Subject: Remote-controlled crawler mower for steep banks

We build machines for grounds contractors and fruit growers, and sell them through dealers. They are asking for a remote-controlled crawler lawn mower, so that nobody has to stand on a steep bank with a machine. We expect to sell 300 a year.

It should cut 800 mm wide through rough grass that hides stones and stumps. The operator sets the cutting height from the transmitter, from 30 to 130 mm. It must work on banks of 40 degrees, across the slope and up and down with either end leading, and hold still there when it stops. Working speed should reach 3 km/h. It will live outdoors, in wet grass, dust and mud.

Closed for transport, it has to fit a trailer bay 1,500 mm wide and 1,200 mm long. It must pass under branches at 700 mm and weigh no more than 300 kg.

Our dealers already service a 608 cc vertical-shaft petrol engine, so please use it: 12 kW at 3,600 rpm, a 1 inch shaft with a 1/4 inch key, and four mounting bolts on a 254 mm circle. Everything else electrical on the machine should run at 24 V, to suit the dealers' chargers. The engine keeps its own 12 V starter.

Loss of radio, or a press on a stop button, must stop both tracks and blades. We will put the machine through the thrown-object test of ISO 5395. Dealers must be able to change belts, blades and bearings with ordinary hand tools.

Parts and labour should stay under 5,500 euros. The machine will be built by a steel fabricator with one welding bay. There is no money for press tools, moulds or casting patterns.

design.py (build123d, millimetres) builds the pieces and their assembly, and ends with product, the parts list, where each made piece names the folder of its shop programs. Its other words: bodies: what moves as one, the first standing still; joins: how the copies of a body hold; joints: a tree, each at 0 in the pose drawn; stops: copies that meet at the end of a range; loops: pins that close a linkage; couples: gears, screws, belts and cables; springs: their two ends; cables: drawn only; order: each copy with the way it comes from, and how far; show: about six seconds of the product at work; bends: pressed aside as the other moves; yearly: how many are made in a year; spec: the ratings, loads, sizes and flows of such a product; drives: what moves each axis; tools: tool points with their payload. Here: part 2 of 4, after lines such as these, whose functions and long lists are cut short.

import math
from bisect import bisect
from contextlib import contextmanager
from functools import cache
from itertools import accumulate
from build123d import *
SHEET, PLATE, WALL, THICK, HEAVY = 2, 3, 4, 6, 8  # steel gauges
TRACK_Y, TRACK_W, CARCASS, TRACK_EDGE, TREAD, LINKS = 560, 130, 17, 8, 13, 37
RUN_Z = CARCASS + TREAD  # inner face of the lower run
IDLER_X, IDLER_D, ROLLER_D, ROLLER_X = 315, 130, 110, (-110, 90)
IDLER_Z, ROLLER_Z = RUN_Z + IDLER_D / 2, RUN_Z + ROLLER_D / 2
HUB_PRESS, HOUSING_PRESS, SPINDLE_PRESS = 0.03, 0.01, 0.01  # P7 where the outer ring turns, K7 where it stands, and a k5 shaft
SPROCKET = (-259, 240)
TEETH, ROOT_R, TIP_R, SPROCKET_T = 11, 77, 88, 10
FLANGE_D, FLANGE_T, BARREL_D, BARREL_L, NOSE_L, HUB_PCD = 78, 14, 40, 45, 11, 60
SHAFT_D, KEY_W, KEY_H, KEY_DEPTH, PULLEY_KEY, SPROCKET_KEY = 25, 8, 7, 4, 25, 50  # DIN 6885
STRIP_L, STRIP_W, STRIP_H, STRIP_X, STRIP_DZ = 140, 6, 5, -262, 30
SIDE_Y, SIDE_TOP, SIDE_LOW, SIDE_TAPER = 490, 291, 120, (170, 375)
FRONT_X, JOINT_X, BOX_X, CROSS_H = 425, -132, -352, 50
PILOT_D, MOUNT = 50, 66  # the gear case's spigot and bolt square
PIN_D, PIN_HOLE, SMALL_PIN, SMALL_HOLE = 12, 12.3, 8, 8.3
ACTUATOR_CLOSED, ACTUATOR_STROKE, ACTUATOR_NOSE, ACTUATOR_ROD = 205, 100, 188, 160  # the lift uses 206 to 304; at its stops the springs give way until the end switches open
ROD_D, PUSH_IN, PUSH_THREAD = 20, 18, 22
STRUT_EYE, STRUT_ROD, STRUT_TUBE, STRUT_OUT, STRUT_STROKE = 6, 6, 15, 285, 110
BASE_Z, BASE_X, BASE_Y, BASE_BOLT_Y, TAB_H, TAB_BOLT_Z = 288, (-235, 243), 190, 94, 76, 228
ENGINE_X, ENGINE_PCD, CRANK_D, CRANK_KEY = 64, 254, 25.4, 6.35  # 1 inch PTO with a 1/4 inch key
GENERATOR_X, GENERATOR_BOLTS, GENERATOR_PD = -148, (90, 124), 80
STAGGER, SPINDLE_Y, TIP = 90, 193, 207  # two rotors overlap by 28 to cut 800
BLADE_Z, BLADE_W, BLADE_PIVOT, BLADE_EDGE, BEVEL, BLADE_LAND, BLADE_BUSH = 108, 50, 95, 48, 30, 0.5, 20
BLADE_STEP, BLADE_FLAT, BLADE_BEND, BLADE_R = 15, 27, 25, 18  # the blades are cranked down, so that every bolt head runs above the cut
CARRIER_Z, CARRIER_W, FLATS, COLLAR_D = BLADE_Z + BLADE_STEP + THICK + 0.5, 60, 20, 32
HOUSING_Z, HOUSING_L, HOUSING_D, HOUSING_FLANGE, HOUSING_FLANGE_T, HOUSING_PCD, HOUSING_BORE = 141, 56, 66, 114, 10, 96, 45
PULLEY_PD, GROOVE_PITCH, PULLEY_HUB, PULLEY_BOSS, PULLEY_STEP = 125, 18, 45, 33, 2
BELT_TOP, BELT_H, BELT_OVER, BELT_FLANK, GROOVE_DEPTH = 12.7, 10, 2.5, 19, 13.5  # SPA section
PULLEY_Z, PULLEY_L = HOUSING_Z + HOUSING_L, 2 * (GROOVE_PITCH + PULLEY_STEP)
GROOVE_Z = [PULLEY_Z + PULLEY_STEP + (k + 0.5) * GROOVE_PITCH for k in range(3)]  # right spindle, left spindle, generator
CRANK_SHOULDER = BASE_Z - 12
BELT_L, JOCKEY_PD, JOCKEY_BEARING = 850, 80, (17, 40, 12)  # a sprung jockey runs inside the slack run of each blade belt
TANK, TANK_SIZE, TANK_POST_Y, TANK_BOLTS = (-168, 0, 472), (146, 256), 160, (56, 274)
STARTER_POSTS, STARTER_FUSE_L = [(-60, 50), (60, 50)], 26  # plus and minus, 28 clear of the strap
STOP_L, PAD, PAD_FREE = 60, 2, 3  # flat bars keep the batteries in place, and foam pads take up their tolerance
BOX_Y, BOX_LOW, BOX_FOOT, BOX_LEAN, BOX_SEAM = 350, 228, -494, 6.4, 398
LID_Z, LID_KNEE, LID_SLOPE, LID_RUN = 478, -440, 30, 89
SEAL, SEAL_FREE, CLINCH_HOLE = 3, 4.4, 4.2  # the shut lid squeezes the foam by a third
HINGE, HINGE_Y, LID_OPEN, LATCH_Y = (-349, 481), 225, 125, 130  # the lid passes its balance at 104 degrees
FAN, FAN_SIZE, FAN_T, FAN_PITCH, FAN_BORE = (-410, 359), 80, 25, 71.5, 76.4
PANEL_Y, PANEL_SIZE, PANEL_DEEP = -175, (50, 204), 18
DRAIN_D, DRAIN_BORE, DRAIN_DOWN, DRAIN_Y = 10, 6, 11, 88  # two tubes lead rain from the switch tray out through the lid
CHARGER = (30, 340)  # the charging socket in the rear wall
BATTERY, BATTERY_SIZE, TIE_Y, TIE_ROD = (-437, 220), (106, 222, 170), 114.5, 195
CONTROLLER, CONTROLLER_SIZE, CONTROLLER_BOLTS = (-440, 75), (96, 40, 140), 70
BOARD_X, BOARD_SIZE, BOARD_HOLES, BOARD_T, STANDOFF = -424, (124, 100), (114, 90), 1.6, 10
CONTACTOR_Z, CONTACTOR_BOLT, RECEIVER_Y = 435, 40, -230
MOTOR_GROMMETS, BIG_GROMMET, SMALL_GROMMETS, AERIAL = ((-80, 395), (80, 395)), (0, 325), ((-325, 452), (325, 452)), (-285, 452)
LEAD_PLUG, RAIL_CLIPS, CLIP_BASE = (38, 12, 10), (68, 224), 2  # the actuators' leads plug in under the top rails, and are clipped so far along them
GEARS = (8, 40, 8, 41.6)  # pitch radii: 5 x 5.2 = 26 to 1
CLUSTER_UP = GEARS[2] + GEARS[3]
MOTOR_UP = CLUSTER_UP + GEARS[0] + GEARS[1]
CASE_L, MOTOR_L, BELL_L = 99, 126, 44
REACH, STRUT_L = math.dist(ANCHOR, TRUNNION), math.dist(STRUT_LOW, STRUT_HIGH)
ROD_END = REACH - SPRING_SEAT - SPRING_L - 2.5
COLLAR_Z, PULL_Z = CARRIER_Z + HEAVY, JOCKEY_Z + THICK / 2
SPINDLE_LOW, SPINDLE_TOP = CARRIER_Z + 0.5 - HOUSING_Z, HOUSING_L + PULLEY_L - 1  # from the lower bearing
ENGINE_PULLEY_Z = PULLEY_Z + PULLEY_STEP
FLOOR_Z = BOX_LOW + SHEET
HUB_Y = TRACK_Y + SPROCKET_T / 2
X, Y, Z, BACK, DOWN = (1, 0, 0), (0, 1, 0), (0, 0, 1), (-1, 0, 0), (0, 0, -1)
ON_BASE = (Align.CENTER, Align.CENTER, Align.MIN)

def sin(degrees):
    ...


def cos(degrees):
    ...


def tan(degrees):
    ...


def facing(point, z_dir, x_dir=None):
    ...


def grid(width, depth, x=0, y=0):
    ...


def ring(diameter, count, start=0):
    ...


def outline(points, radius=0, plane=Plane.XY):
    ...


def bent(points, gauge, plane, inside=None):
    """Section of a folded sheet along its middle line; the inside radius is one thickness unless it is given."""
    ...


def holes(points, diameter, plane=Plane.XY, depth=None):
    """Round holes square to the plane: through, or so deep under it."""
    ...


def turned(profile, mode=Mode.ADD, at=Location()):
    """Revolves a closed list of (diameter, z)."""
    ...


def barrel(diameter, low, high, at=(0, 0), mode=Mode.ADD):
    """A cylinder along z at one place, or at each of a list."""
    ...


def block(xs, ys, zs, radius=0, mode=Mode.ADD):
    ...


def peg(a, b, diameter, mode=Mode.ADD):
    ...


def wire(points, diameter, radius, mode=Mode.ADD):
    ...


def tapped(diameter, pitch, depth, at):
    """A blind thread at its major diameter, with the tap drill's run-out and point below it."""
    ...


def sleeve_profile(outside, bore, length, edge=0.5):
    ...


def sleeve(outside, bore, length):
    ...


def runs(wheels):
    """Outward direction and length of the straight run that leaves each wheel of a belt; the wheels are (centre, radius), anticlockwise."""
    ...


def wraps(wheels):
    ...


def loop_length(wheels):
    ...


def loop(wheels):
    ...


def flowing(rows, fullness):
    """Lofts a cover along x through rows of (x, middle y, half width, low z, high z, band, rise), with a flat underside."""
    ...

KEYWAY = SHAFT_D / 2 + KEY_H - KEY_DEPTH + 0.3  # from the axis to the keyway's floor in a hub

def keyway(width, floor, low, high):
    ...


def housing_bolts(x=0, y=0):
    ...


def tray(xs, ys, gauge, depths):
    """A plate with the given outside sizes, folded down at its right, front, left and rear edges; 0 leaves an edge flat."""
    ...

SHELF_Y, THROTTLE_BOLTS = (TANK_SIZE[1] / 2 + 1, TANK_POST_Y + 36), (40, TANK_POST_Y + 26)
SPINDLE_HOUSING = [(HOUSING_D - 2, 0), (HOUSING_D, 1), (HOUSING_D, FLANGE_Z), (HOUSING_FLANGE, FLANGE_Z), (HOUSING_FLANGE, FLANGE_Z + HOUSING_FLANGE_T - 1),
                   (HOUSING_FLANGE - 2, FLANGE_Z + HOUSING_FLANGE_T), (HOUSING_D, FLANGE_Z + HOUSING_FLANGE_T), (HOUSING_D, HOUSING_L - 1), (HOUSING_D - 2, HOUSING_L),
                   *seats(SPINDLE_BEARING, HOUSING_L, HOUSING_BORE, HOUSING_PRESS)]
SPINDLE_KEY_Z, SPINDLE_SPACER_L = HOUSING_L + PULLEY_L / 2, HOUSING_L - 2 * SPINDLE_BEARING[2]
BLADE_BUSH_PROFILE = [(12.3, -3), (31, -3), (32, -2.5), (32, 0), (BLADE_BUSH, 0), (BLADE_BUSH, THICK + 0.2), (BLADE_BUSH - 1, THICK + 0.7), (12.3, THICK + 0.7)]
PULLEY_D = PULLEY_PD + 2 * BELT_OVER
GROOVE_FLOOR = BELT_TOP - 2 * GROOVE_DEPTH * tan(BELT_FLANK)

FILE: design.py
def spindle_profile(over=SPINDLE_PRESS):
    return [(0, SPINDLE_LOW), (SHAFT_D - 1, SPINDLE_LOW), (SHAFT_D, SPINDLE_LOW + 0.5), (SHAFT_D, COLLAR_Z - HOUSING_Z), (COLLAR_D, COLLAR_Z - HOUSING_Z), (COLLAR_D, 0),
            (SHAFT_D + over, 0), (SHAFT_D + over, SPINDLE_TOP - 1 - over / 2), (SHAFT_D - 2, SPINDLE_TOP), (0, SPINDLE_TOP)]


def key_seat(z, length):
    """Mills the seat of a parallel key on the +x side of a shaft."""
    with BuildSketch(Plane((SHAFT_D / 2 - KEY_DEPTH, 0, z), Z, X), mode=Mode.PRIVATE) as sketch:
        SlotOverall(length, KEY_W)
    extrude(sketch.sketch, KEY_H, mode=Mode.SUBTRACT)


def vee(z, diameter=PULLEY_D):
    floor = diameter - 2 * GROOVE_DEPTH
    return [(diameter, z - BELT_TOP / 2), (floor, z - GROOVE_FLOOR / 2), (floor, z + GROOVE_FLOOR / 2), (diameter, z + BELT_TOP / 2)]


def make_spindle_housing():
    with BuildPart() as part:
        turned(SPINDLE_HOUSING)
        holes(housing_bolts(), 9)
    return part.part


def make_spindle():
    with BuildPart() as part:
        turned(spindle_profile())
        for s in (-1, 1):  # two flats drive the carrier
            block(sorted((s * FLATS / 2, s * SHAFT_D)), (-SHAFT_D, SHAFT_D), (SPINDLE_LOW, COLLAR_Z - HOUSING_Z), mode=Mode.SUBTRACT)
        key_seat(SPINDLE_KEY_Z, PULLEY_KEY)
        tapped(10, 1.5, 24, Location((0, 0, SPINDLE_TOP)))
        tapped(12, 1.75, 24, facing((0, 0, SPINDLE_LOW), DOWN))
    return part.part


def make_spindle_spacer():
    return sleeve(COLLAR_D, SHAFT_D + 1, SPINDLE_SPACER_L)


PULLEY_BORE, CRANK_BORE, RIM_TOP = SHAFT_D + 0.05, CRANK_D + 0.05, PULLEY_STEP + GROOVE_PITCH
ENGINE_PULLEY_L, CRANK_KEYWAY = CRANK_SHOULDER - ENGINE_PULLEY_Z, CRANK_D / 2 + CRANK_KEY / 2 + 0.1
SPINDLE_PULLEY = [(PULLEY_BORE, 0), (PULLEY_BOSS, 0), (PULLEY_BOSS, PULLEY_STEP), (PULLEY_D, PULLEY_STEP), *vee(PULLEY_STEP + GROOVE_PITCH / 2), (PULLEY_D, RIM_TOP), (PULLEY_HUB, RIM_TOP),
                  (PULLEY_HUB, PULLEY_L - PULLEY_STEP), (PULLEY_BOSS, PULLEY_L - PULLEY_STEP), (PULLEY_BOSS, PULLEY_L), (PULLEY_BORE + 1, PULLEY_L), (PULLEY_BORE, PULLEY_L - 0.5)]
ENGINE_PULLEY = [(CRANK_BORE, 0), (PULLEY_D, 0), *(point for z in GROOVE_Z for point in vee(z - ENGINE_PULLEY_Z)), (PULLEY_D, 3 * GROOVE_PITCH), (PULLEY_HUB, 3 * GROOVE_PITCH),
                 (PULLEY_HUB, ENGINE_PULLEY_L - 1), (PULLEY_HUB - 2, ENGINE_PULLEY_L), (CRANK_BORE + 1, ENGINE_PULLEY_L), (CRANK_BORE, ENGINE_PULLEY_L - 0.5)]


def make_spindle_pulley():
    """The left one is fitted upside down, to meet the second groove."""
    with BuildPart() as part:
        turned(SPINDLE_PULLEY)
        keyway(KEY_W, KEYWAY, 0, PULLEY_L)
    return part.part


def make_engine_pulley():
    with BuildPart() as part:
        turned(ENGINE_PULLEY)
        keyway(CRANK_KEY, CRANK_KEYWAY, 0, ENGINE_PULLEY_L)
    return part.part


def make_blade_carrier():
    with BuildPart() as part:
        with BuildSketch():
            SlotCenterToCenter(2 * BLADE_PIVOT, CARRIER_W)
        extrude(amount=HEAVY)
        with BuildSketch():
            Circle(SHAFT_D / 2 + 0.15)
            Rectangle(FLATS + 0.3, 2 * SHAFT_D, mode=Mode.INTERSECT)
        extrude(amount=HEAVY, mode=Mode.SUBTRACT)
        holes([(-BLADE_PIVOT, 0), (BLADE_PIVOT, 0)], 12.5)
    return part.part


BLADE_L = TIP - BLADE_PIVOT


def make_blade(bevel=True):
    """Swings back on its bush when it strikes. The rotors turn clockwise from above, so the -y edge leads."""
    high, low = BLADE_STEP + THICK / 2, THICK / 2
    points = [(-BLADE_W, high), (BLADE_FLAT, high), (BLADE_FLAT + BLADE_STEP / tan(BLADE_BEND), low), (BLADE_L + 1, low)]
    with BuildPart() as part:
        extrude(bent(points, THICK, Plane.XZ, BLADE_R), BLADE_W, both=True)
        with BuildSketch():
            SlotCenterPoint((BLADE_L, 0), (0, 0), BLADE_W)
            with Locations((-BLADE_PIVOT, 0)):
                Circle(TIP, mode=Mode.INTERSECT)
        extrude(amount=BLADE_W, both=True, mode=Mode.INTERSECT)
        holes([(0, 0)], BLADE_BUSH + 0.5)
        if bevel:
            wedge = [(-BLADE_W / 2, BLADE_LAND), (-BLADE_W / 2 + (THICK - BLADE_LAND) / tan(BEVEL), THICK), (-BLADE_W / 2, THICK)]
            extrude(outline(wedge, plane=Plane.YZ.offset(BLADE_L - BLADE_EDGE)), BLADE_EDGE, dir=X, mode=Mode.SUBTRACT)
    return part.part


def make_blade_bush():
    with BuildPart() as part:
        turned(BLADE_BUSH_PROFILE)
    return part.part


# ---------------------------------------------------------------- rear box
def rear_wall(z, inset=0):
    """The point (x, z) of the leaning rear wall, so far inside its outer face."""
    return (BOX_FOOT - (z - BOX_LOW) * tan(BOX_LEAN) + inset / cos(BOX_LEAN), z)


def lid_line(inset):
    """Front edge, knee and shoulder of the lid, so far inside its outer face."""
    knee = (LID_KNEE + inset * tan(LID_SLOPE / 2), LID_Z - inset)
    z = (knee[1] - (knee[0] - rear_wall(0, inset)[0]) * tan(LID_SLOPE)) / (1 + tan(LID_SLOPE) * tan(BOX_LEAN))
    return [(BOX_X, LID_Z - inset), knee, rear_wall(z, inset)]


def on_slope(y, down=0):
    return Location(Plane((LID_KNEE - LID_RUN / 2 * cos(LID_SLOPE), y, LID_Z - LID_RUN / 2 * sin(LID_SLOPE)), (cos(LID_SLOPE), 0, sin(LID_SLOPE)), (-sin(LID_SLOPE), 0, cos(LID_SLOPE)))) * Pos(0, 0, -down)


def on_rear(y, z=BOX_SEAM + SEAL - 17 * cos(BOX_LEAN)):
    """A place on the rear wall, with x up it. Without a height it is a toggle latch's, 17 below the lid's edge."""
    x, z = rear_wall(z)
    return Location(Plane((x, y, z), (-sin(BOX_LEAN), 0, cos(BOX_LEAN)), (-cos(BOX_LEAN), 0, -sin(BOX_LEAN))))


LATCH_HOLES, CATCH_HOLES = [(-10, 0), (-28, 0)], [(30, -5), (30, 5)]
FRONT_WALL, WALL_TOP = Plane.YZ.offset(BOX_X), LID_Z - SHEET - SEAL
TIE_BOLTS = [(BATTERY[0], s * BATTERY[1] + k * TIE_Y) for s in (-1, 1) for k in (-1, 1)]
CONTROLLER_HOLES = grid(CONTROLLER_BOLTS, 2 * CONTROLLER[1], CONTROLLER[0])
KEY_Y, GAUGE_Y, GAUGE_CUT = 45, -35, (26, 46)
DRAINS = [on_slope(PANEL_Y + s * DRAIN_Y, DRAIN_DOWN) * facing((-PANEL_SIZE[0] / 2, 0, 0), BACK, Z) for s in (-1, 1)]  # z runs down the slope from the tray's low wall
DRAIN_MITRE = LID_SLOPE - BOX_LEAN
DRAIN_L = (DRAINS[0].position.X - rear_wall(DRAINS[0].position.Z, SHEET)[0]) * cos(BOX_LEAN) / cos(DRAIN_MITRE)


def make_box():
    points = [(BOX_X - SHEET / 2, WALL_TOP), (BOX_X - SHEET / 2, BOX_LOW + SHEET / 2), rear_wall(BOX_LOW + SHEET / 2, SHEET / 2), rear_wall(BOX_SEAM, SHEET / 2)]
    floor = Plane.XY.offset(FLOOR_Z)
    with BuildPart() as part:
        extrude(bent(points, SHEET, Plane.XZ), BOX_Y - SHEET, both=True)
        holes(MOTOR_GROMMETS, 30, FRONT_WALL, SHEET)
        holes([BIG_GROMMET], 25, FRONT_WALL, SHEET)
        holes(SMALL_GROMMETS, 16, FRONT_WALL, SHEET)
        holes([AERIAL] + [(s * CONTACTOR_BOLT, CONTACTOR_Z) for s in (-1, 1)], 6.6, FRONT_WALL, SHEET)
        holes(TIE_BOLTS + CONTROLLER_HOLES, 6.6, floor, SHEET)
        holes(grid(*BOARD_HOLES, BOARD_X), CLINCH_HOLE, floor, SHEET)
        holes([(BOX_X - 16, s * (BOX_Y - 20)) for s in (-1, 1)], 6.6, floor, SHEET)  # drains
        holes([(0, 0)], 20.3, Plane(on_rear(*CHARGER)), SHEET)
        for s in (-1, 1):
            holes(LATCH_HOLES, CLINCH_HOLE, Plane(on_rear(s * LATCH_Y)), SHEET)
    return part.part


def make_box_end(fan):
    _, knee, shoulder = lid_line(SHEET)
    corners = [(BOX_X, BOX_LOW), (BOX_X, LID_Z - SHEET), knee, shoulder, rear_wall(BOX_SEAM + SEAL - 1, SHEET), rear_wall(BOX_SEAM + SEAL - 1), rear_wall(BOX_LOW)]
    with BuildPart() as part:
        with BuildSketch() as sketch:
            Polygon(*corners, align=None)
            fillet([v for v in sketch.vertices() if v.Y > BOX_SEAM + 10 or v.Y < BOX_LOW + 1], 4)
        extrude(amount=SHEET)
        with BuildSketch():
            with Locations(FAN):
                Circle(FAN_BORE / 2)
                if not fan:  # the outlet keeps a hub, a ring and four spokes
                    for radius, mode in ((28, Mode.SUBTRACT), (24, Mode.ADD), (14, Mode.SUBTRACT)):
                        Circle(radius, mode=mode)
                    for turn in (0, 90):
                        Rectangle(FAN_SIZE, 4, rotation=turn, mode=Mode.SUBTRACT)
        extrude(amount=SHEET, mode=Mode.SUBTRACT)
        holes(grid(FAN_PITCH, FAN_PITCH, *FAN), 4.5)
    return part.part


def make_lid():
    with BuildPart() as part:
        extrude(bent([*lid_line(SHEET / 2), rear_wall(BOX_SEAM + SEAL, SHEET / 2)], SHEET, Plane.XZ), BOX_Y, both=True)
        holes([(0, 0)], 22.3, Plane(on_slope(0)), SHEET)  # 22 mm panel hole of IEC 60947-5-1
        with BuildSketch(on_slope(PANEL_Y)):
            RectangleRounded(PANEL_SIZE[0] - 2 * SHEET, PANEL_SIZE[1] - 2 * SHEET, 3)
        extrude(amount=-SHEET, mode=Mode.SUBTRACT)
        for s in (-1, 1):
            holes(CATCH_HOLES, CLINCH_HOLE, Plane(on_rear(s * LATCH_Y)), SHEET)
        for _, y, z in ((drain * Pos(0, 0, DRAIN_L)).position for drain in DRAINS):
            holes([(0, 0)], DRAIN_BORE, Plane(on_rear(y, z - SHEET * sin(BOX_LEAN))), SHEET)
    return part.part


def make_switch_tray():
    """Its corners are welded shut when it is welded into the lid."""
    with BuildPart() as part:
        tray(*[(-size / 2, size / 2) for size in PANEL_SIZE], SHEET, [PANEL_DEEP] * 4)
        holes([(0, -KEY_Y)], 19.3)
        holes([(s * DRAIN_Y, DRAIN_DOWN - SHEET - PANEL_DEEP) for s in (-1, 1)], DRAIN_BORE, Plane.YZ.offset(SHEET - PANEL_SIZE[0] / 2), SHEET)
        with BuildSketch():
            with Locations((0, -GAUGE_Y)):
                Rectangle(*GAUGE_CUT)
        extrude(amount=-SHEET, mode=Mode.SUBTRACT)
    return part.part


def make_drain_tube():
    with BuildPart() as part:
        barrel(DRAIN_D, 0, DRAIN_L + DRAIN_D)
        holes([(0, 0)], DRAIN_BORE)
        split(bisect_by=Plane((0, 0, DRAIN_L), z_dir=(sin(DRAIN_MITRE), 0, cos(DRAIN_MITRE))), keep=Keep.BOTTOM)
    return part.part


def make_battery_bar():
    with BuildPart() as part:
        with BuildSketch():
            RectangleRounded(30, 2 * TIE_Y + 18, 5)
        extrude(amount=WALL)
        holes([(0, -TIE_Y), (0, TIE_Y)], 6.6)
    return part.part


def make_control_board():
    with BuildPart() as part:
        with BuildSketch():
            Rectangle(*BOARD_SIZE)
        extrude(amount=BOARD_T)
        holes(grid(*BOARD_HOLES), 3.2)
    return part.part


# ---------------------------------------------------------------- standard parts
HEXAGON = {4: (7, 2.8, 3.2, 5), 6: (10, 4, 5.2, 7), 8: (13, 5.3, 6.8, 9.2), 10: (16, 6.4, 8.4, 11.4), 11.11: (15.9, 7, 0, 0), 12: (18, 7.5, 10.8, 14.4), 16: (24, 10, 14.8, 19.6)}  # flats, head, nut, lock nut


def hexagon(flats, height):
    with BuildSketch(mode=Mode.PRIVATE) as sketch:
        RegularPolygon(flats / 2, 6, major_radius=False)
    extrude(sketch.sketch, height)
    edge = flats * 0.062
    turned([(0, 0), (flats - 0.1, 0), (flats * 1.2, 1.3 * edge), (flats * 1.2, height - 1.3 * edge), (flats - 0.1, height), (0, height)], Mode.INTERSECT)


def make_bolt(size, length):
    with BuildPart() as part:
        hexagon(*HEXAGON[size][:2])
        barrel(size, -length, 0)
    return part.part


FLANGED = {6: (10, 6.6, 14.2, 1.1, 1), 8: (13, 8.1, 18, 1.2, 1.25), 10: (15, 9.2, 22.3, 1.5, 1.5), 12: (16, 11.5, 26.6, 1.8, 1.75)}  # DIN 6921: flats, head, flange, its edge, pitch


def make_locking_bolt(size, length):
    flats, head, disc, edge, _ = FLANGED[size]
    with BuildPart() as part:
        hexagon(flats, head)
        turned([(0, -length), (size, -length), (size, 0), (disc, 0), (disc, edge), (flats - 1, edge + (disc - flats) / 4), (0, edge + (disc - flats) / 4)])
    return part.part


def make_clinch_nut():
    with BuildPart() as part:
        turned([(3, -0.9), (CLINCH_HOLE, -0.9), (CLINCH_HOLE, 0), (6.3, 0), (6.3, 1.5), (3, 1.5)])
    return part.part


def make_cable_tie(bundle):
    """Drawn tight just inside a grommet, its head takes the pull off the terminals"""
    with BuildPart() as part:
        barrel(bundle + 2.6, 0, 4.8)
        block((bundle / 2 + 0.3, bundle / 2 + 7), (-3, 3), (0, 6))
        holes([(0, 0)], bundle)
    return part.part


def make_rail_clip():
    """Its pad is stuck under z = 0, and the lead runs along x."""
    _, width, height = LEAD_PLUG
    with BuildPart() as part:
        block((-9.5, 9.5), (-9.5, 9.5), (-CLIP_BASE, 0))
        with BuildSketch(Plane.YZ):
            with Locations((0, -CLIP_BASE - height / 2)):
                RectangleRounded(width + 2.6, height + 2.6, 2.3)
                RectangleRounded(width, height, 1, mode=Mode.SUBTRACT)
        extrude(amount=2.4, both=True)
    return part.part


def make_lead_plug():
    """Both halves, latched; it hangs under z = 0."""
    length, width, height = LEAD_PLUG
    with BuildPart() as part:
        block((-length / 2, 6), (-width / 2, width / 2), (-height, 0), 1)
        block((5, length / 2), (1 - width / 2, width / 2 - 1), (1 - height, -1), 1)
        block((4, 14), (-2, 2), (-height - 1.5, 1 - height))
    return part.part


def make_nut(size, lock=False):
    flats, _, height, top = HEXAGON[size]
    with BuildPart() as part:
        hexagon(flats, height)
        if lock:
            turned([(0, height), (0.94 * flats, height), (0.8 * flats, top), (0, top)])
        holes([(0, 0)], size)
    return part.part


def make_castle_nut():
    with BuildPart() as part:
        hexagon(24, 13)
        barrel(22, 13, 19)
        holes([(0, 0)], 16)
        with Locations((0, 0, 13)):
            with PolarLocations(0, 3):
                Box(30, 4.5, 6, align=ON_BASE, mode=Mode.SUBTRACT)
    return part.part


def make_washer(bore, outside, height):
    with BuildPart() as part:
        barrel(outside, 0, height)
        holes([(0, 0)], bore)
    return part.part


def make_pan_screw(size, length):
    head, height = {3: (5.6, 2.4), 4: (8, 3.1)}[size]
    with BuildPart() as part:
        turned([(0, -length), (size, -length), (size, 0), (head, 0), (head, 0.45 * height), (0.6 * head, height), (0, height)])
        with Locations((0, 0, height)):
            for turn in (0, 90):
                Box(0.5 * head, 0.7, 2, rotation=(0, 0, turn), mode=Mode.SUBTRACT)
    return part.part


def make_threaded_rod(size, length):
    with BuildPart() as part:
        barrel(size, -length, 0)
    return part.part


CLEVIS = {12: (20, 4, 3.2, 5.5), 8: (14, 3, 2, 3.5)}  # ISO 2341 B: head, its height, cross hole, from there to the end


def make_clevis_pin(size, length):
    head, height, hole, end = CLEVIS[size]
    with BuildPart() as part:
        turned([(0, -length), (size - 2, -length), (size, 2 - length), (size, 0), (head, 0), (head, height - 1.2), (head - 2.4, height), (0, height)])
        holes([(0, end - length)], hole, Plane.YZ)
    return part.part


def make_split_pin(gauge, through, length):
    """ISO 1234: half-round wire along x, about the middle of its pin, with an eye at one end and the legs bent apart at the other."""
    half, gap, tail = through / 2, 0.03, length - through - gauge
    with BuildPart() as part:
        for s in (-1, 1):
            with BuildSketch(Plane.YZ.offset(-half - gauge / 2)) as section:
                Circle(gauge / 2)
                with Locations((s * (gap - gauge), 0)):
                    Rectangle(2 * gauge, 2 * gauge, mode=Mode.SUBTRACT)
            with BuildLine() as leg:
                Line((-half - gauge / 2, s * gap), (half, s * gap))
                bend = JernArc((half, s * gap), (1, 0), gauge, s * 60)
                PolarLine(bend @ 1, tail, s * 60)
            sweep(section.sketch, leg.wire())
        turned([(gauge, -0.4 * gauge), (2 * gauge, -0.25 * gauge), (2 * gauge, 0.25 * gauge), (gauge, 0.4 * gauge)], at=Pos(-half - 1.2 * gauge, 0))
    return part.part


def make_bearing_ring(bearing, outer):
    bore, outside, width = bearing
    race = bore + 0.32 * (outside - bore)
    return make_washer(race + 0.6, outside, width) if outer else make_washer(bore, race, width)


def make_key(length):
    with BuildPart() as part:
        with BuildSketch(Plane((SHAFT_D / 2 - KEY_DEPTH, 0, 0), Z, X)):
            SlotOverall(length, KEY_W)
        extrude(amount=KEY_H)
    return part.part


def make_crank_key():
    with BuildPart() as part:
        block((CRANK_D / 2 - CRANK_KEY / 2 - 0.3, CRANK_D / 2 + CRANK_KEY / 2 - 0.3), (-CRANK_KEY / 2, CRANK_KEY / 2), (-25, 25))
    return part.part


def make_shoulder_screw():
    """ISO 7379, 12 x 20 with M10; its shoulder seats on z = 0."""
    with BuildPart() as part:
        turned([(0, -16), (10, -16), (10, -3), (7.9, -3), (7.9, 0), (12, 0), (12, 20), (18, 20), (18, 27.3), (16.6, 28), (0, 28)])
        with BuildSketch(Plane.XY.offset(28)):
            RegularPolygon(3, 6, major_radius=False)
        extrude(amount=-4.9, mode=Mode.SUBTRACT)
    return part.part


def make_jockey_pulley():
    """A pressed sheave on the outer ring of its bearing."""
    bore, outside, width = JOCKEY_BEARING
    rim, half, race = JOCKEY_PD + 2 * BELT_OVER, BELT_TOP / 2 + 1.5, bore + 0.32 * (outside - bore) + 0.6
    side = [(race, width / 2), (outside + 5, width / 2), (outside + 9, 3), (rim - 2 * GROOVE_DEPTH + 2, 3.5), (rim, half)]
    with BuildPart() as part:
        turned([*[(d, -z) for d, z in side], *vee(0, rim), *side[::-1]])
    return part.part


def make_grommet(hole, bore, panel):
    with BuildPart() as part:
        turned([(bore, 2.5), (hole + 1, 2.5), (hole + 3.5, 0), (hole, 0), (hole, -panel), (hole + 2.5, -panel), (hole, -panel - 2.5), (bore, -panel - 2.5)])
    return part.part


def make_belt(wheels):
    """A wedge belt of SPA section round its pulleys."""
    (centre, radius), (normal, _) = wheels[0], next(runs(wheels))
    out, foot = Vector(cos(normal), sin(normal)), BELT_TOP / 2 - BELT_H * tan(BELT_FLANK)
    with BuildPart() as part:
        section = Plane(centre + out * radius, out, out.cross(Vector(Z)))
        sweep(outline([(BELT_OVER, -BELT_TOP / 2), (BELT_OVER, BELT_TOP / 2), (BELT_OVER - BELT_H, foot), (BELT_OVER - BELT_H, -foot)], plane=section), loop(wheels))
    return part.part


# ---------------------------------------------------------------- rubber track
WRAPPED = [(Vector(*SPROCKET), ROOT_R), (Vector(-IDLER_X, IDLER_Z), IDLER_D / 2), (Vector(IDLER_X, IDLER_Z), IDLER_D / 2)]
RUNS, WRAPS, INSIDE_L = list(runs(WRAPPED)), wraps(WRAPPED), loop_length(WRAPPED)
CORD = (TEETH * INSIDE_L / LINKS - 2 * math.pi * ROOT_R) / (2 * math.pi * (1 - TEETH / LINKS))  # depth of the cords, where the pitch holds
PITCH = (INSIDE_L + 2 * math.pi * CORD) / LINKS
FIRST_LINK = 36  # along the cords, from where the upper run meets the sprocket
TOOTH_ANGLE = RUNS[-1][0] + math.degrees(FIRST_LINK / (ROOT_R + CORD))


def link_place(along):
    """A link's place on the inner face: x along the track, z outward."""
    for (centre, radius), (normal, length), wrap in zip(WRAPPED, RUNS, WRAPS):
        arc = (radius + CORD) * math.radians(wrap)
        if along < arc + length:
            turn = normal - wrap * max(0, 1 - along / arc)
            way, out = Vector(-sin(turn), cos(turn)), Vector(cos(turn), sin(turn))
            point = centre + out * radius + way * max(0, along - arc)
            return Location(Plane((point.X, 0, point.Y), (way.X, 0, way.Y), (out.X, 0, out.Y)))
        along -= arc + length


def make_track():
    """A band that thins toward its edges; two rows of T-shaped lugs on mounds over the steel cores, guide horns and sprocket pockets inside."""
    half, tee = TRACK_W / 2, [(9, -18), (9, 18), (1, 18), (-2, 6), (-13, 5), (-13, -5), (-2, -6), (1, -18)]
    with BuildPart() as link:
        for s in (-1, 1):
            mound = [outline([(back, s * near), (front, s * near), (front, s * far), (back, s * far)], plane=Plane.XY.offset(z))
                     for back, front, near, far, z in ((-22, 24, 7.5, 60, 3), (-11, 13, 13, 55.5, CARCASS + 5))]
            loft(mound, ruled=True)
            foot = outline([(1.3 * x + 0.6, s * 34 + y + math.copysign(2.5, y)) for x, y in tee], plane=Plane.XY.offset(CARCASS - 3.5))
            loft([foot, outline([(x, s * 34 + y) for x, y in tee], plane=Plane.XY.offset(RUN_Z))], ruled=True)
            extrude(outline([(-11, 5), (11, 5), (5, -16), (-5, -16)], plane=Plane.XZ.offset(-s * 8)), 9, dir=(0, s, 0))
    section = [(0, -half), (TRACK_EDGE, -half), (CARCASS, 22 - half), (CARCASS, half - 22), (TRACK_EDGE, half), (0, half)]
    with BuildPart() as part:
        start, normal = WRAPPED[1][0] - Vector(0, IDLER_D / 2), RUNS[1][0]
        sweep(outline(section, plane=Plane((start.X, 0, start.Y), (cos(normal), 0, sin(normal)), X)), Plane.XZ * loop(WRAPPED))
        places = [link_place(FIRST_LINK + k * PITCH) for k in range(LINKS)]
        add([place * solid for place in places for solid in link.solids()])
        pocket = Solid.make_box(28, SPROCKET_T + 3, 17, Plane((-14, -SPROCKET_T / 2 - 1.5, -4)))
        add([place * pocket for place in places], mode=Mode.SUBTRACT)
    return part.part


# ---------------------------------------------------------------- gearmotor: z outward along the output shaft, y up
MOTOR_AT, CLUSTER_AT = (0, MOTOR_UP), (0, CLUSTER_UP)
MOTOR_END = -CASE_L - MOTOR_L
SHOULDER = HUB_Y - BARREL_L - (SIDE_Y - THICK)
HUB_END = SHOULDER + BARREL_L + FLANGE_T + NOSE_L
HUB_MIDDLE = (SHOULDER + HUB_END) / 2
CASE_SCREWS = grid(104, 44, 0, 44) + [(s * 32, MOTOR_UP + 42) for s in (-1, 1)]


def make_gear_case():
    with BuildPart() as part:
        with BuildSketch(Plane.XY.offset(-CASE_L)):
            SlotCenterPoint((0, MOTOR_UP / 2), MOTOR_AT, 104)
        extrude(amount=CASE_L - 18)
        barrel(114, -CASE_L, 12 - CASE_L, MOTOR_AT)
        barrel(112, -18, 0)
        barrel(PILOT_D, 0, 10)
        barrel(38, -18, -2, MOTOR_AT)  # bearing cap, with three screw bosses
        barrel(15, -18, -6, [(x, MOTOR_UP + y) for x, y in ring(50, 3, 90)])
        barrel(13, -76, -24, CASE_SCREWS)  # bosses of the case screws, spot-faced
        barrel(13, -24, -18, CASE_SCREWS, Mode.SUBTRACT)
        with BuildSketch(Plane.XY.offset(-80)):
            SlotCenterPoint((0, MOTOR_UP / 2), MOTOR_AT, 88)
        extrude(amount=52, mode=Mode.SUBTRACT)
        barrel(30.1, -28, 10, mode=Mode.SUBTRACT)
        barrel(55, -28, -15, mode=Mode.SUBTRACT)
        barrel(17.1, -93, -80, mode=Mode.SUBTRACT)
        barrel(12.1, -93, -20, CLUSTER_AT, Mode.SUBTRACT)
        barrel(17.1, -CASE_L, -80, MOTOR_AT, Mode.SUBTRACT)
        holes(grid(MOUNT, MOUNT), 8, depth=17)
    return part.part


def make_case_screw():
    with BuildPart() as part:
        hexagon(8, 5)
        barrel(11, 0, 1)
    return part.part


def make_breather():
    with BuildPart() as part:
        turned([(0, 0), (10, 0), (10, 2), (17, 2), (17, 5), (14, 6.5), (0, 6.5)], at=facing((-52, 86, -34), BACK))
    return part.part


def make_motor_housing():
    with BuildPart() as part:
        with BuildSketch(Plane.XY.offset(MOTOR_END)):
            with Locations(MOTOR_AT):
                Circle(50)
                with PolarLocations(52, 24):
                    Rectangle(10, 5)
                Circle(46, mode=Mode.SUBTRACT)
        extrude(amount=MOTOR_L)
    return part.part


def make_motor_stator():
    with BuildPart() as part:
        barrel(92, MOTOR_END + 24, -CASE_L - 24, MOTOR_AT)
        barrel(82, MOTOR_END + 10, -CASE_L - 10, MOTOR_AT)
        holes([MOTOR_AT], 55)
    return part.part


def make_motor_bell():
    """Holds the rear bearing, the hall sensors and the spring brake."""
    end = MOTOR_END - BELL_L
    with BuildPart() as part:
        turned([(0, end), (84, end), (98, end + 7), (104, MOTOR_END - 12), (114, MOTOR_END - 10), (114, MOTOR_END), (0, MOTOR_END)], at=Pos(*MOTOR_AT))
        barrel(12, MOTOR_END - 20, MOTOR_END - 5, [(x, MOTOR_UP + y) for x, y in ring(100, 4, 45)])
        barrel(17.1, end + 12, MOTOR_END, MOTOR_AT, Mode.SUBTRACT)
        barrel(71, end + 14, end + 21, MOTOR_AT, Mode.SUBTRACT)
    return part.part

def make_motor_rotor():
    end = MOTOR_END - BELL_L
    with BuildPart() as part:
        barrel(17, end + 13, -80, MOTOR_AT)
        barrel(54, MOTOR_END + 24, -CASE_L - 24, MOTOR_AT)
        barrel(70, end + 14.5, end + 20.5, MOTOR_AT)  # brake disc
        barrel(2 * GEARS[0] - 0.4, -80, -58, MOTOR_AT)
    return part.part


def make_cluster_gear():
    with BuildPart() as part:
        barrel(12, -92.8, -20.2, CLUSTER_AT)
        barrel(2 * GEARS[1] - 0.4, -77, -59, CLUSTER_AT)
        barrel(2 * GEARS[2] - 0.4, -59, -29, CLUSTER_AT)
    return part.part


def make_output_shaft():
    with BuildPart() as part:
        barrel(17, -92.8, -55)
        barrel(2 * GEARS[3] - 0.4, -55, -30)
        barrel(30, -30, SHOULDER)
        barrel(SHAFT_D, SHOULDER, HUB_END - 2)
        barrel(16, HUB_END - 2, HUB_END + 25)
        key_seat(HUB_MIDDLE, SPROCKET_KEY)
        holes([(0, HUB_END + 19)], 4, Plane.YZ)
    return part.part


def make_output_bearing():
    with BuildPart() as part:
        barrel(55, -28, -15)
        holes([(0, 0)], 30.1)
    return part.part


# ---------------------------------------------------------------- actuator and gas spring: z along the rod from the rear eye, x up
def make_actuator_housing():
    with BuildPart() as part:
        peg((0, -14.5, 0), (0, 14.5, 0), 18)
        block((-8, 8), (-14.5, 14.5), (0, 16))
        with BuildSketch(Plane.XY.offset(15)):
            with Locations((18, 0)):
                RectangleRounded(74, 40, 15)
        extrude(amount=24)
        with BuildSketch(Plane.XY.offset(39)):
            RectangleRounded(28, 28, 7)
            with Locations(*grid(24, 24)):
                Circle(3.5)
        extrude(amount=ACTUATOR_NOSE - 47)
        with BuildSketch(Plane.XY.offset(ACTUATOR_NOSE - 8)):
            RectangleRounded(31, 33, 6)
        extrude(amount=8)
        barrel(4.5, ACTUATOR_NOSE, ACTUATOR_NOSE + 1.5, grid(21, 23))  # screws of the end cap
        barrel(30, 35, 39, (36, 0), Mode.SUBTRACT)  # the motor's seat
        barrel(ROD_D + 0.1, ACTUATOR_CLOSED - ACTUATOR_ROD - 1, ACTUATOR_NOSE, mode=Mode.SUBTRACT)
        holes([(0, 0)], SMALL_HOLE, Plane.XZ)
    return part.part


def make_actuator_motor():
    with BuildPart() as part:
        turned([(0, 35), (30, 35), (30, 39), (38, 39), (38, 103), (37, 103.5), (38, 104), (38, 106), (34, 111), (18, 112), (16, 117), (0, 117)], at=Pos(36, 0))
        barrel(5, 110, 113.5, [(36, -13), (36, 13)])  # screws of the end cap
    return part.part


def make_actuator_rod():
    with BuildPart() as part:
        barrel(ROD_D, ROD_END - ACTUATOR_ROD, ROD_END)
        barrel(12, ROD_END - PUSH_IN - 3, ROD_END, mode=Mode.SUBTRACT)
    return part.part


def strut_eye(z):
    peg((0, -STRUT_EYE / 2, z), (0, STRUT_EYE / 2, z), 14)
    holes([(0, z)], SMALL_HOLE, Plane.XZ)


def make_strut_tube():
    top = STRUT_STROKE + 46
    with BuildPart() as part:
        turned([(0, 0), (5.4, 0), (5.4, 16), (STRUT_TUBE - 5, 16), (STRUT_TUBE, 19), (STRUT_TUBE, top - 1.5), (STRUT_TUBE - 3, top), (0, top)])
        barrel(STRUT_ROD + 0.1, 22, top, mode=Mode.SUBTRACT)
        strut_eye(0)
    return part.part


def make_strut_rod():
    with BuildPart() as part:
        barrel(STRUT_ROD, STRUT_L - (STRUT_OUT - STRUT_STROKE) + 22, STRUT_L - 10)
        barrel(5.4, STRUT_L - 10, STRUT_L)
        strut_eye(STRUT_L)
    return part.part


# ---------------------------------------------------------------- engine: the crankshaft is z, the mounting face z = 0
SHROUD = [(x, 0, half, 152, high, band, rise) for x, half, high, band, rise in (
    (-132, 24, 200, 10, 0), (-124, 54, 212, 20, 0), (-106, 84, 220, 40, 0), (-78, 110, 224, 60, 0), (-42, 127, 226, 80, 0), (-4, 133, 226, 90, 0), (34, 131, 226, 92, 3), (72, 124, 226, 88, 8),
    (110, 115, 225, 78, 11), (148, 107, 224, 70, 12), (186, 101, 221, 63, 13), (220, 96, 217, 59, 13), (248, 89, 207, 55, 13), (267, 80, 192, 51, 13), (278, 68, 170, 46, 10))]
CLEANER = [(x, y, half, 148, high, 0, 0) for x, y, half, high in (
    (52, 178, 20, 178), (59, 177, 33, 195), (76, 176, 42, 207), (104, 173, 46, 211), (136, 170, 48, 211), (168, 166, 48, 208), (200, 163, 47, 203), (228, 160, 43, 194), (245, 158, 33, 179), (252, 157, 20, 164))]
SHROUD_Z, SCREEN_Z, SCREEN_D, STARTER_AT = 152, 237, 180, (58, -138)
LABEL = [(122, -54), (208, -46), (208, 46), (122, 54)]
OIL_FILLER, OIL_DRAIN = (-112, 128, 178), (36, 222, 240)
FUEL_Y, FUEL_Z, FILTER_X, PUMP_X = 168, 116, (-136, -80), (-42, -8)  # the filter's two ends; the pump's middle and its outlet


@cache
def make_crankcase():
    with BuildPart() as part:
        turned([(0, 0), (226, 0), (232, 45), (240, 46), (240, 56), (228, 57), (216, SHROUD_Z), (0, SHROUD_Z)])
        barrel(36, 0, 24, ring(ENGINE_PCD, 4, 45))  # feet
        barrel(16, 36, 66, ring(236, 10, 18))  # bosses of the sump's bolts
        block((100, 266), (-44, 44), (52, 138), 8)  # cylinder and head
        with Locations(*[(x, 0, 94) for x in range(128, 256, 12)]):
            Box(4, 124, 108)
        block((258, 272), (-54, 54), (50, 146), 4)
        peg((-42, -60, 42), (-42, -122, 42), 74)  # oil filter's seat
        block((-8, 26), (-146, -100), (6, 42), 6)  # oil pump
        barrel(70, 18, 30, STARTER_AT)  # starter's foot
        peg((150, 40, 100), (150, 130, 100), 40)  # carburettor
        barrel(46, 56, 100, (150, 106))
        peg((215, -40, 105), (215, -78, 105), 34)  # exhaust port
        barrel(35.1, 0, SHROUD_Z, mode=Mode.SUBTRACT)
        barrel(150, 25, 125, mode=Mode.SUBTRACT)
        holes(ring(ENGINE_PCD, 4, 45), 8, Plane.XY.offset(20), 20)
    return part.part


def make_crankshaft():
    end, key = ENGINE_PULLEY_Z + 3 - BASE_Z, (ENGINE_PULLEY_Z + CRANK_SHOULDER) / 2 - BASE_Z
    with BuildPart() as part:
        barrel(CRANK_D, end, CRANK_SHOULDER - BASE_Z)
        barrel(35, CRANK_SHOULDER - BASE_Z, SHROUD_Z + 4)
        barrel(140, 26, 124)  # crank webs
        barrel(176, SHROUD_Z + 4, 198)  # flywheel and fan
        with Locations((0, 0, 198)):
            with PolarLocations(58, 16):
                Box(44, 2.5, 26, rotation=(0, 0, 25), align=ON_BASE)
        add(Pos(0, 0, key) * make_crank_key(), mode=Mode.SUBTRACT)
        barrel(11.11, end, end + 32, mode=Mode.SUBTRACT)
    return part.part


def make_shroud():
    with BuildPart() as part:
        hood = flowing(SHROUD, 5)
        add(hood)
        with BuildSketch(Plane.XY.offset(200), mode=Mode.PRIVATE) as label:
            add(outline(LABEL, 8))
        add(Solid.extrude(label.sketch.face(), (0, 0, 60)) - Pos(0, 0, -1) * hood, mode=Mode.SUBTRACT)  # the label's recess
        turned([(0, 190), (232, 190), (220, 224), (206, SCREEN_Z), (0, SCREEN_Z)])
        turned([(0, SHROUD_Z), (66, SHROUD_Z), (66, 180), (60, 197), (44, 209), (0, 213)], at=Pos(*STARTER_AT))  # over the starter's pinion
        with BuildSketch(*[Plane.XZ.offset(y) for y in range(-30, 31, 12)]):  # ribs down the nose
            with BuildLine():
                ridge = Spline(*[(x + 1, high + rise + 1) for x, _, _, _, high, _, rise in SHROUD[-4:]])
                Polyline(ridge @ 1, (240, 170), ridge @ 0)
            make_face()
        extrude(amount=1.2, both=True)
        for x, s in ((x, s) for x in (-70, 113) for s in (-1, 1)):  # the bolts that hold it
            peg((x, s * 100, 163), (x, s * 118, 163), 14)
            peg((x, s * 118, 163), (x, s * 122, 163), 9)
        barrel(184, SHROUD_Z, 204, mode=Mode.SUBTRACT)
        barrel(168, 204, SCREEN_Z, mode=Mode.SUBTRACT)
    return part.part


def make_fan_screen():
    top = SCREEN_Z + 28
    with BuildPart() as part:
        turned([(170, SCREEN_Z), (198, SCREEN_Z), (198, SCREEN_Z + 4), (SCREEN_D + 4, SCREEN_Z + 5), (SCREEN_D, top - 3), (SCREEN_D - 6, top), (168, top)])
        with Locations((0, 0, SCREEN_Z + 9)):
            with PolarLocations(SCREEN_D / 2, 48):
                Box(16, 5.5, 14, align=ON_BASE, mode=Mode.SUBTRACT)
        barrel(11, SCREEN_Z, SCREEN_Z + 5, ring(195, 4, 45))  # ears, with their screws
        barrel(6.5, SCREEN_Z + 5, SCREEN_Z + 7.5, ring(195, 4, 45))
        with BuildSketch(Plane.XY.offset(top - 4.5)):
            for radius in range(78, 20, -7):
                Circle(radius + 1.5)
                Circle(radius - 1.5, mode=Mode.SUBTRACT)
        extrude(amount=3.5)
        with BuildSketch(Plane.XY.offset(top - 5)):
            Circle(16)
            with PolarLocations(0, 9, angular_range=180):
                Rectangle(172, 2.6)
        extrude(amount=4.6)
    return part.part


def make_valve_cover():
    with BuildPart() as part:
        with BuildSketch(Plane.YZ.offset(272)):
            with Locations((0, 98)):
                RectangleRounded(100, 88, 10)
        extrude(amount=5)
        with BuildSketch(Plane.YZ.offset(277)):
            with Locations((0, 98)):
                RectangleRounded(86, 76, 10)
        extrude(amount=28, taper=8)
        fillet(part.edges().group_by(Axis.X)[-1], 4)
        for y, z in grid(86, 76, 0, 98):
            peg((277, y, z), (283, y, z), 9)
    return part.part


def make_air_cleaner():
    with BuildPart() as part:
        add(flowing(CLEANER, 3.5))
        with BuildSketch(Plane.XY.offset(150)):
            with Locations((152, 168)):
                RectangleRounded(208, 102, 38, rotation=-6)
        extrude(amount=-6)
        with BuildSketch(Plane.XY.offset(144)):
            with Locations((152, 168)):
                RectangleRounded(198, 88, 34, rotation=-6)
        extrude(amount=-52, taper=5)
        barrel(30, 180, 214, (220, 158))  # the cover's knob
        block((206, 234), (155, 161), (214, 224), 2)
        with BuildSketch(Plane.XY.offset(200)):
            with Locations((128, 171)):
                with Locations(*[(0, y) for y in (-13, 0, 13)]):
                    SlotOverall(84, 6, rotation=-6)
        extrude(amount=12)
        block((120, 180), (100, 130), (80, 125), mode=Mode.SUBTRACT)  # meets the carburettor
    return part.part


def make_muffler():
    with BuildPart() as part:
        block((122, 280), (-146, -78), (42, 138), 22)
        for x in (160, 205, 250):  # beads pressed in its shell
            with BuildSketch(Plane.YZ.offset(x)):
                with Locations((-113, 90)):
                    RectangleRounded(69, 100, 23)
            extrude(amount=5)
        block((119, 283), (-113, -111), (39, 141))  # seam
        peg((250, -112, 50), (250, -112, 20), 24)  # tail pipe
        peg((250, -112, 60), (250, -112, 20), 21, Mode.SUBTRACT)
    return part.part


def make_muffler_guard():
    with BuildPart() as part:
        for z in (18, 46, 74, 102, 128):
            wire([(112, -164, z), (298, -164, z), (298, -70, z)], 3, 16)
        for y in (-150, -128):
            wire([(112, y, 148), (298, y, 148), (298, y, 12)], 2.6, 14)
        for x in (120, 205, 270):
            wire([(x, -166, 12), (x, -166, 146), (x, -108, 146)], 3.2, 12)
        peg((205, -112, 146), (205, -112, 141), 2)
    return part.part


def make_starter():
    with BuildPart() as part:
        barrel(66, 30, 108, STARTER_AT)
        add(make_crankcase(), mode=Mode.SUBTRACT)
    return part.part


def make_starter_nose():
    with BuildPart() as part:
        barrel(64, 108, SHROUD_Z, STARTER_AT)
        for s in (-1, 1):
            peg((STARTER_AT[0] + s * 36, -122, 138), (STARTER_AT[0] + s * 36, -150, 138), 16)
        add(make_crankcase(), mode=Mode.SUBTRACT)
    return part.part


def make_oil_filter():
    with BuildPart() as part:
        turned([(0, 0), (68, 0), (68, 46), (64, 52), (54, 55), (0, 55)], at=facing((-42, -122, 42), (0, -1, 0)))
        add(make_crankcase(), mode=Mode.SUBTRACT)
    return part.part


def make_solenoid():
    with BuildPart() as part:
        turned([(0, 128), (30, 128), (30, 166), (26, 170), (0, 170)], at=Pos(-38, -146))
        block((-44, -32), (-140, -90), (130, 146))
        peg((-16, -134, 158), (-16, -142, 158), 22)
        block((-30, -12), (-142, -139), (140, 158))
        add(make_crankcase(), mode=Mode.SUBTRACT)
    return part.part


def make_oil_tubes():
    """Filler tube, and the drain hose clipped upright beside it."""
    with BuildPart() as part:
        wire([(-80, 60, 80), (*OIL_FILLER[:2], 90), OIL_FILLER], 20, 25)
        wire([(-80, 70, 76), (10, 200, 76), (20, 214, 170), OIL_DRAIN], 13, 25)
        add(make_crankcase(), mode=Mode.SUBTRACT)
    return part.part


def make_fuel_pump():
    """A diaphragm that the crankcase's pulses work; a short hose carries the filter."""
    x = PUMP_X[0]
    with BuildPart() as part:
        turned([(0, -14), (44, -14), (44, -2), (48, -2), (48, 2), (44, 2), (42, 9), (0, 11)], at=facing((x, FUEL_Y, FUEL_Z), Y))
        block((x - 12, x + 12), (90, FUEL_Y - 13), (FUEL_Z - 6, FUEL_Z + 6))  # bracket and pulse line
        peg((FILTER_X[1], FUEL_Y, FUEL_Z), (x, FUEL_Y, FUEL_Z), 11)
        peg((x, FUEL_Y, FUEL_Z), (PUMP_X[1], FUEL_Y, FUEL_Z), 7)
        add(make_crankcase(), mode=Mode.SUBTRACT)
    return part.part


def make_fuel_filter():
    length = FILTER_X[1] - FILTER_X[0]
    with BuildPart() as part:
        turned([(0, 0), (7, 0), (7, 14), (24, 16), (28, 38), (33, 38), (33, 42), (10, 44), (10, length), (0, length)], at=facing((FILTER_X[0], FUEL_Y, FUEL_Z), X))
    return part.part


def grip_cap(diameter, height, notches):
    with BuildPart() as part:
        Cylinder(diameter / 2, height, align=ON_BASE)
        fillet(part.edges().group_by(Axis.Z)[-1], height / 5)
        holes(ring(1.24 * diameter, notches), 0.32 * diameter)
    return part.part


def make_oil_cap():
    return grip_cap(38, 14, 10)


def make_drain_cap():
    return grip_cap(20, 20, 6)


def make_generator():
    with BuildPart() as part:
        with BuildSketch():
            RectangleRounded(GENERATOR_BOLTS[0] + 24, GENERATOR_BOLTS[1] + 24, 12)
        extrude(amount=8)
        turned([(0, 8), (116, 8), (116, 86), (100, 98), (0, 98)])
        with Locations((0, 0, 60)):
            with PolarLocations(57, 20):
                Box(8, 7, 22, align=ON_BASE, mode=Mode.SUBTRACT)  # cooling slots
        holes(grid(*GENERATOR_BOLTS), 9)
        barrel(17.1, 0, 90, mode=Mode.SUBTRACT)
        barrel(71, 18, 78, mode=Mode.SUBTRACT)
    return part.part


def make_generator_rotor():
    z, rim = GROOVE_Z[2] - BASE_Z, GENERATOR_PD + 2 * BELT_OVER
    with BuildPart() as part:
        turned([(0, z - 8.5), (rim, z - 8.5), *vee(z, rim), (rim, z + 8.5), (17, z + 8.5), (17, 18.5), (70, 18.5), (70, 77.5), (17, 77.5), (17, 89), (0, 89)])
    return part.part


# ---------------------------------------------------------------- tank and throttle
TANK_HALVES, TAP, TAP_L = (47, -52), (45, 112, -68), (-15, 27)
TANK_PIPE = [(0, 0, -48), (0, 0, TAP[2]), (TAP[0], 60, TAP[2]), (TAP[0], TAP[1] + TAP_L[0], TAP[2])]  # from the middle of the floor, which stays covered on a slope


def tank_half(height, inset):
    with BuildPart() as part:
        with BuildSketch():
            RectangleRounded(TANK_SIZE[0] - 2 * inset, TANK_SIZE[1] - 2 * inset, 28 - inset)
        extrude(amount=height - math.copysign(inset, height), taper=4)
        fillet(part.edges().group_by(Axis.Z)[-1 if height > 0 else 0], 13 - inset)
    return part.part


def make_tank():
    with BuildPart() as part:
        for height in TANK_HALVES:
            add(tank_half(height, 0))
        with BuildSketch():
            RectangleRounded(TANK_SIZE[0] + 14, TANK_SIZE[1] + 34, 34)
        extrude(amount=3)
        with BuildSketch(Plane.XY.offset(TANK_HALVES[0] - 0.5)):
            RectangleRounded(114, 104, 14)
        extrude(amount=3.5, taper=55)
        barrel(44, 49, 63)
        wire(TANK_PIPE, 8, 10)
        for height in TANK_HALVES:
            add(tank_half(height, 1), mode=Mode.SUBTRACT)
        barrel(41, 44, 63, mode=Mode.SUBTRACT)
        wire(TANK_PIPE, 5, 10, Mode.SUBTRACT)
        holes(grid(*TANK_BOLTS), 6.6)
    return part.part


def make_tank_cap():
    with BuildPart() as part:
        add(grip_cap(64, 18, 8))
        barrel(44, 0, 10, mode=Mode.SUBTRACT)
    return part.part


def make_fuel_gauge():
    with BuildPart() as part:
        with BuildSketch():
            RectangleRounded(66, 24, 4)
        extrude(amount=5)
        block((-16, 16), (-5, 5), (3.5, 5), mode=Mode.SUBTRACT)
        barrel(7, 5, 6.5, [(-25, 0), (25, 0)])
    return part.part


def make_fuel_tap():
    """The fuel runs along y; two lugs stop the lever"""
    with BuildPart() as part:
        barrel(20, -10, 8)
        peg((0, TAP_L[0], 0), (0, 15, 0), 13)
        peg((0, 15, 0), (0, TAP_L[1], 0), 7)
        block((-4.5, -2), (6, 8.5), (-14, -10))
        block((6, 8.5), (-4.5, -2), (-14, -10))
        barrel(10.1, -10, 5.1, mode=Mode.SUBTRACT)
        holes([(0, 0)], 5, Plane.XZ)
    return part.part


def make_tap_lever():
    with BuildPart() as part:
        barrel(10, -14, 5)
        block((-2, 2), (0, 28), (-18, -10.2))
        holes([(0, 0)], 5, Plane.XZ)
    return part.part


THROTTLE_PIVOT, THROTTLE_SWING = (0, 22, -8), 25


def make_throttle_body():
    with BuildPart() as part:
        block((-32, 32), (-8, 36), (0, 2))
        block((-16, 16), (16, 19.9), (-20, 0))
        peg((0, 19, THROTTLE_PIVOT[2]), (0, 26, THROTTLE_PIVOT[2]), 6)
        peg((0, 24.1, THROTTLE_PIVOT[2]), (0, 26, THROTTLE_PIVOT[2]), 11)
        end = 10 * tan(THROTTLE_SWING) + 4 / cos(THROTTLE_SWING)
        block((-end, end), (19.9, 24.1), (0, 2), mode=Mode.SUBTRACT)
        holes([(s * THROTTLE_BOLTS[0] / 2, 0) for s in (-1, 1)], 6.6)
    return part.part


def make_throttle_lever():
    with BuildPart() as part:
        block((-4, 4), (20, 24), (-8, 38))
        peg((0, 20, THROTTLE_PIVOT[2]), (0, 24, THROTTLE_PIVOT[2]), 12)
        block((-19, 19), (10, 34), (34, 54), 9)
        holes([THROTTLE_PIVOT[::2]], 6.1, Plane.XZ)
    return part.part


# ---------------------------------------------------------------- electrics and fittings
def make_battery(size, posts):
    with BuildPart() as part:
        with BuildSketch():
            RectangleRounded(*size[:2], 4)
        extrude(amount=size[2])
        barrel(14, size[2], size[2] + 6, posts)
        holes(posts, 6, Plane.XY.offset(size[2] + 6), 11)
    return part.part


POSTS = [(36, -88), (36, 88)]
TERMINALS = (-36, -20, 4, 20, 36)  # a controller's plus, minus and three phases


FUSE_WAYS = {"drives": 18, "generator": 36, "board": 54}  # studs, from the battery's post


def make_fuse_block():
    with BuildPart() as part:
        block((-10, 10), (-10, 64), (0, 12), 1.5)
        barrel(6, 12, 20, [(0, y) for y in FUSE_WAYS.values()])
        holes([(0, 0)], 6.6)
    return part.part


def make_starter_fuse():
    """Its insulating boot covers the plus post, whose top is z = 0"""
    with BuildPart() as part:
        block((-11, STARTER_FUSE_L + 9), (-11, 11), (-5.5, 10), 2)
        block((12, STARTER_FUSE_L + 6), (-18, -8), (-3, 7), 1)  # holds the start relay's blade fuse
        barrel(15, -6, 0, mode=Mode.SUBTRACT)
        barrel(16, 3, 10, mode=Mode.SUBTRACT)
        holes([(0, 0)], 6.6)
    return part.part


def make_drive_fuse():
    with BuildPart() as part:
        block((-10, 10), (-10, 10), (0, 12), 1.5)
    return part.part


def make_charging_socket():
    with BuildPart() as part:
        block((-19, 19), (-16, 16), (0, 3), 1)
        turned([(0, -22), (20, -22), (20, 0), (26, 3), (26, 10), (23, 12), (0, 12)])
        peg((15, -9, 6), (15, 9, 6), 7)
    return part.part


def make_vent_filter():
    with BuildPart() as part:
        with BuildSketch():
            RectangleRounded(FAN_SIZE + 2, FAN_SIZE + 2, 4)
            with GridLocations(6, 6, 12, 12) as mesh:
                spots = [place.position for place in mesh.local_locations if place.position.length < FAN_BORE / 2 - 2]
            with Locations(*spots):
                Rectangle(5, 5, mode=Mode.SUBTRACT)
        extrude(amount=PLATE)
        holes(grid(FAN_PITCH, FAN_PITCH), 4.5)
    return part.part


def make_battery_pad():
    with BuildPart() as part:
        Box(STOP_L, STRIP_H, PAD_FREE, align=ON_BASE)
    return part.part


def make_controller():
    length, width, height = CONTROLLER_SIZE
    with BuildPart() as part:
        Box(length, width, height, align=ON_BASE)
        with Locations((0, 0, 8)):
            with GridLocations(10, width, 8, 2):
                Box(5, 8, height - 16, align=ON_BASE, mode=Mode.SUBTRACT)
        barrel(9, height, height + 6, [(x, 0) for x in TERMINALS])
        holes([(s * CONTROLLER_BOLTS / 2, 0) for s in (-1, 1)], 6, Plane.XY.offset(13), 13)
    return part.part


def make_contactor():
    with BuildPart() as part:
        with BuildSketch():
            SlotCenterToCenter(2 * CONTACTOR_BOLT, 20)
        extrude(amount=10)
        barrel(50, 0, 50)
        barrel(8, 50, 60, [(-13, 0), (13, 0)])
        holes([(s * CONTACTOR_BOLT, 0) for s in (-1, 1)], 6)
    return part.part


def make_receiver():
    with BuildPart() as part:
        block((-15, 15), (-24, 24), (0, 14), 2)
    return part.part


def make_aerial():
    with BuildPart() as part:
        turned([(0, -12), (6, -12), (6, 0), (13, 0), (13, 22), (11, 24), (10, 58), (7, 61), (0, 61)])
    return part.part


def make_standoff():
    return make_washer(3, CLINCH_HOLE, STANDOFF)


def make_fan_frame():
    with BuildPart() as part:
        with BuildSketch(Plane.XY, Plane.XY.offset(FAN_T - 4)):
            RectangleRounded(FAN_SIZE, FAN_SIZE, 3.5)
        extrude(amount=4)
        barrel(FAN_SIZE - 0.4, 0, FAN_T)
        holes([(0, 0)], FAN_BORE)
        barrel(35, 0, 3)
        barrel(4, 3, 18)
        for turn in (0, 90):
            Box(FAN_BORE + 1, 4, 3, rotation=(0, 0, turn), align=ON_BASE)
        holes(grid(FAN_PITCH, FAN_PITCH), 4.3)
    return part.part


def make_fan_rotor():
    with BuildPart() as part:
        barrel(35, 3.4, FAN_T - 1)
        with Locations((0, 0, 13.5)):
            with PolarLocations(25.5, 7):
                Box(20, 20, 1.2, rotation=(42, 0, 0))
        barrel(4.1, 3.4, 18.2, mode=Mode.SUBTRACT)
    return part.part


def make_fan_guard():
    """Plated wire rings on a cross, with an eye at each screw."""
    with BuildPart() as part:
        for radius in range(9, 40, 6):
            with Locations((0, 0, 2.4)):
                Torus(radius, 0.9)
        for x, y in grid(FAN_PITCH, FAN_PITCH)[:2]:
            peg((x, y, 1), (-x, -y, 1), 1.8)
        barrel(8.4, 0, 2, grid(FAN_PITCH, FAN_PITCH))
        holes(grid(FAN_PITCH, FAN_PITCH), 4.5)
    return part.part


STOP_PANEL = SHEET + 1  # lid and legend disc


def make_stop_body():
    with BuildPart() as part:
        turned([(0, -13), (22, -13), (22, 0), (29.5, 0), (29.5, 10), (27.5, 11), (18.3, 11), (18.3, 5), (0, 5)])
    return part.part


def make_stop_head():
    with BuildPart() as part:
        barrel(40, 20, 36)
        fillet(part.edges().group_by(Axis.Z)[-1], 7)
        barrel(18, 10, 20)
    return part.part


def make_stop_contacts():
    with BuildPart() as part:
        block((-14.5, 14.5), (-14.5, 14.5), (-19, -13))
        block((-10, 10), (-19, 19), (-47, -19))
    return part.part


def make_key_switch():
    with BuildPart() as part:
        turned([(0, -24), (19, -24), (19, 0), (25, 0), (24, 5), (0, 5)])
        block((-1.5, 1.5), (-10, 10), (5, 22), 1)
    return part.part


def make_battery_gauge():
    with BuildPart() as part:
        block((-14.5, 14.5), (-25, 25), (0, 3))
        block((-GAUGE_CUT[0] / 2 + 0.1, GAUGE_CUT[0] / 2 - 0.1), (-GAUGE_CUT[1] / 2 + 0.1, GAUGE_CUT[1] / 2 - 0.1), (-16, 0))
        block((-9, 9), (-19, 19), (2, 3), mode=Mode.SUBTRACT)
    return part.part


def make_lid_seal():
    """Its head lies on a wall's top edge, and its leg is stuck to the inner face, toward +x."""
    section = [(0, 0), (SHEET, 0), (SHEET, -8), (6, -8), (6, SEAL_FREE), (0, SEAL_FREE)]
    with BuildPart() as part:
        extrude(outline(section, plane=Plane.XZ), BOX_Y - SHEET - 0.5, both=True)
    return part.part


def make_hinge_leaf(fixed):
    """A loose-pin hinge round the box's edge; its pin is y. Two lugs on the fixed leaf stop the lid."""
    x, z = BOX_X - HINGE[0], LID_Z - HINGE[1]
    with BuildPart() as part:
        if fixed:
            block((x, x + 2.5), (-25, 25), (-32, -4.5))
            for s in (-1, 1):
                peg((0, s * 12.2, 0), (0, s * 25, 0), 8)
                block((x, x + 2.5), sorted((s * 12.2, s * 25)), (-5, 0))
                add(Rot(0, LID_OPEN, 0) * Solid.make_box(10, 10, 4, Plane((-10, s * 18 - 5, z + 2.5))))
        else:
            block((-32, -4.5), (-25, 25), (z, z + 2.5))
            block((-5, 0), (-12, 12), (z, z + 2.5))
            peg((0, -12, 0), (0, 12, 0), 8)
        holes([(0, 0)], 4 if fixed else 4.1, Plane.XZ)
    return part.part


def make_hinge_pin():
    with BuildPart() as part:
        turned(sleeve_profile(4, 0, 50))
    return part.part


LATCH_PIVOT, BAIL_PIVOT, BAIL_END = (0, 7), (-6, 5), 20.5
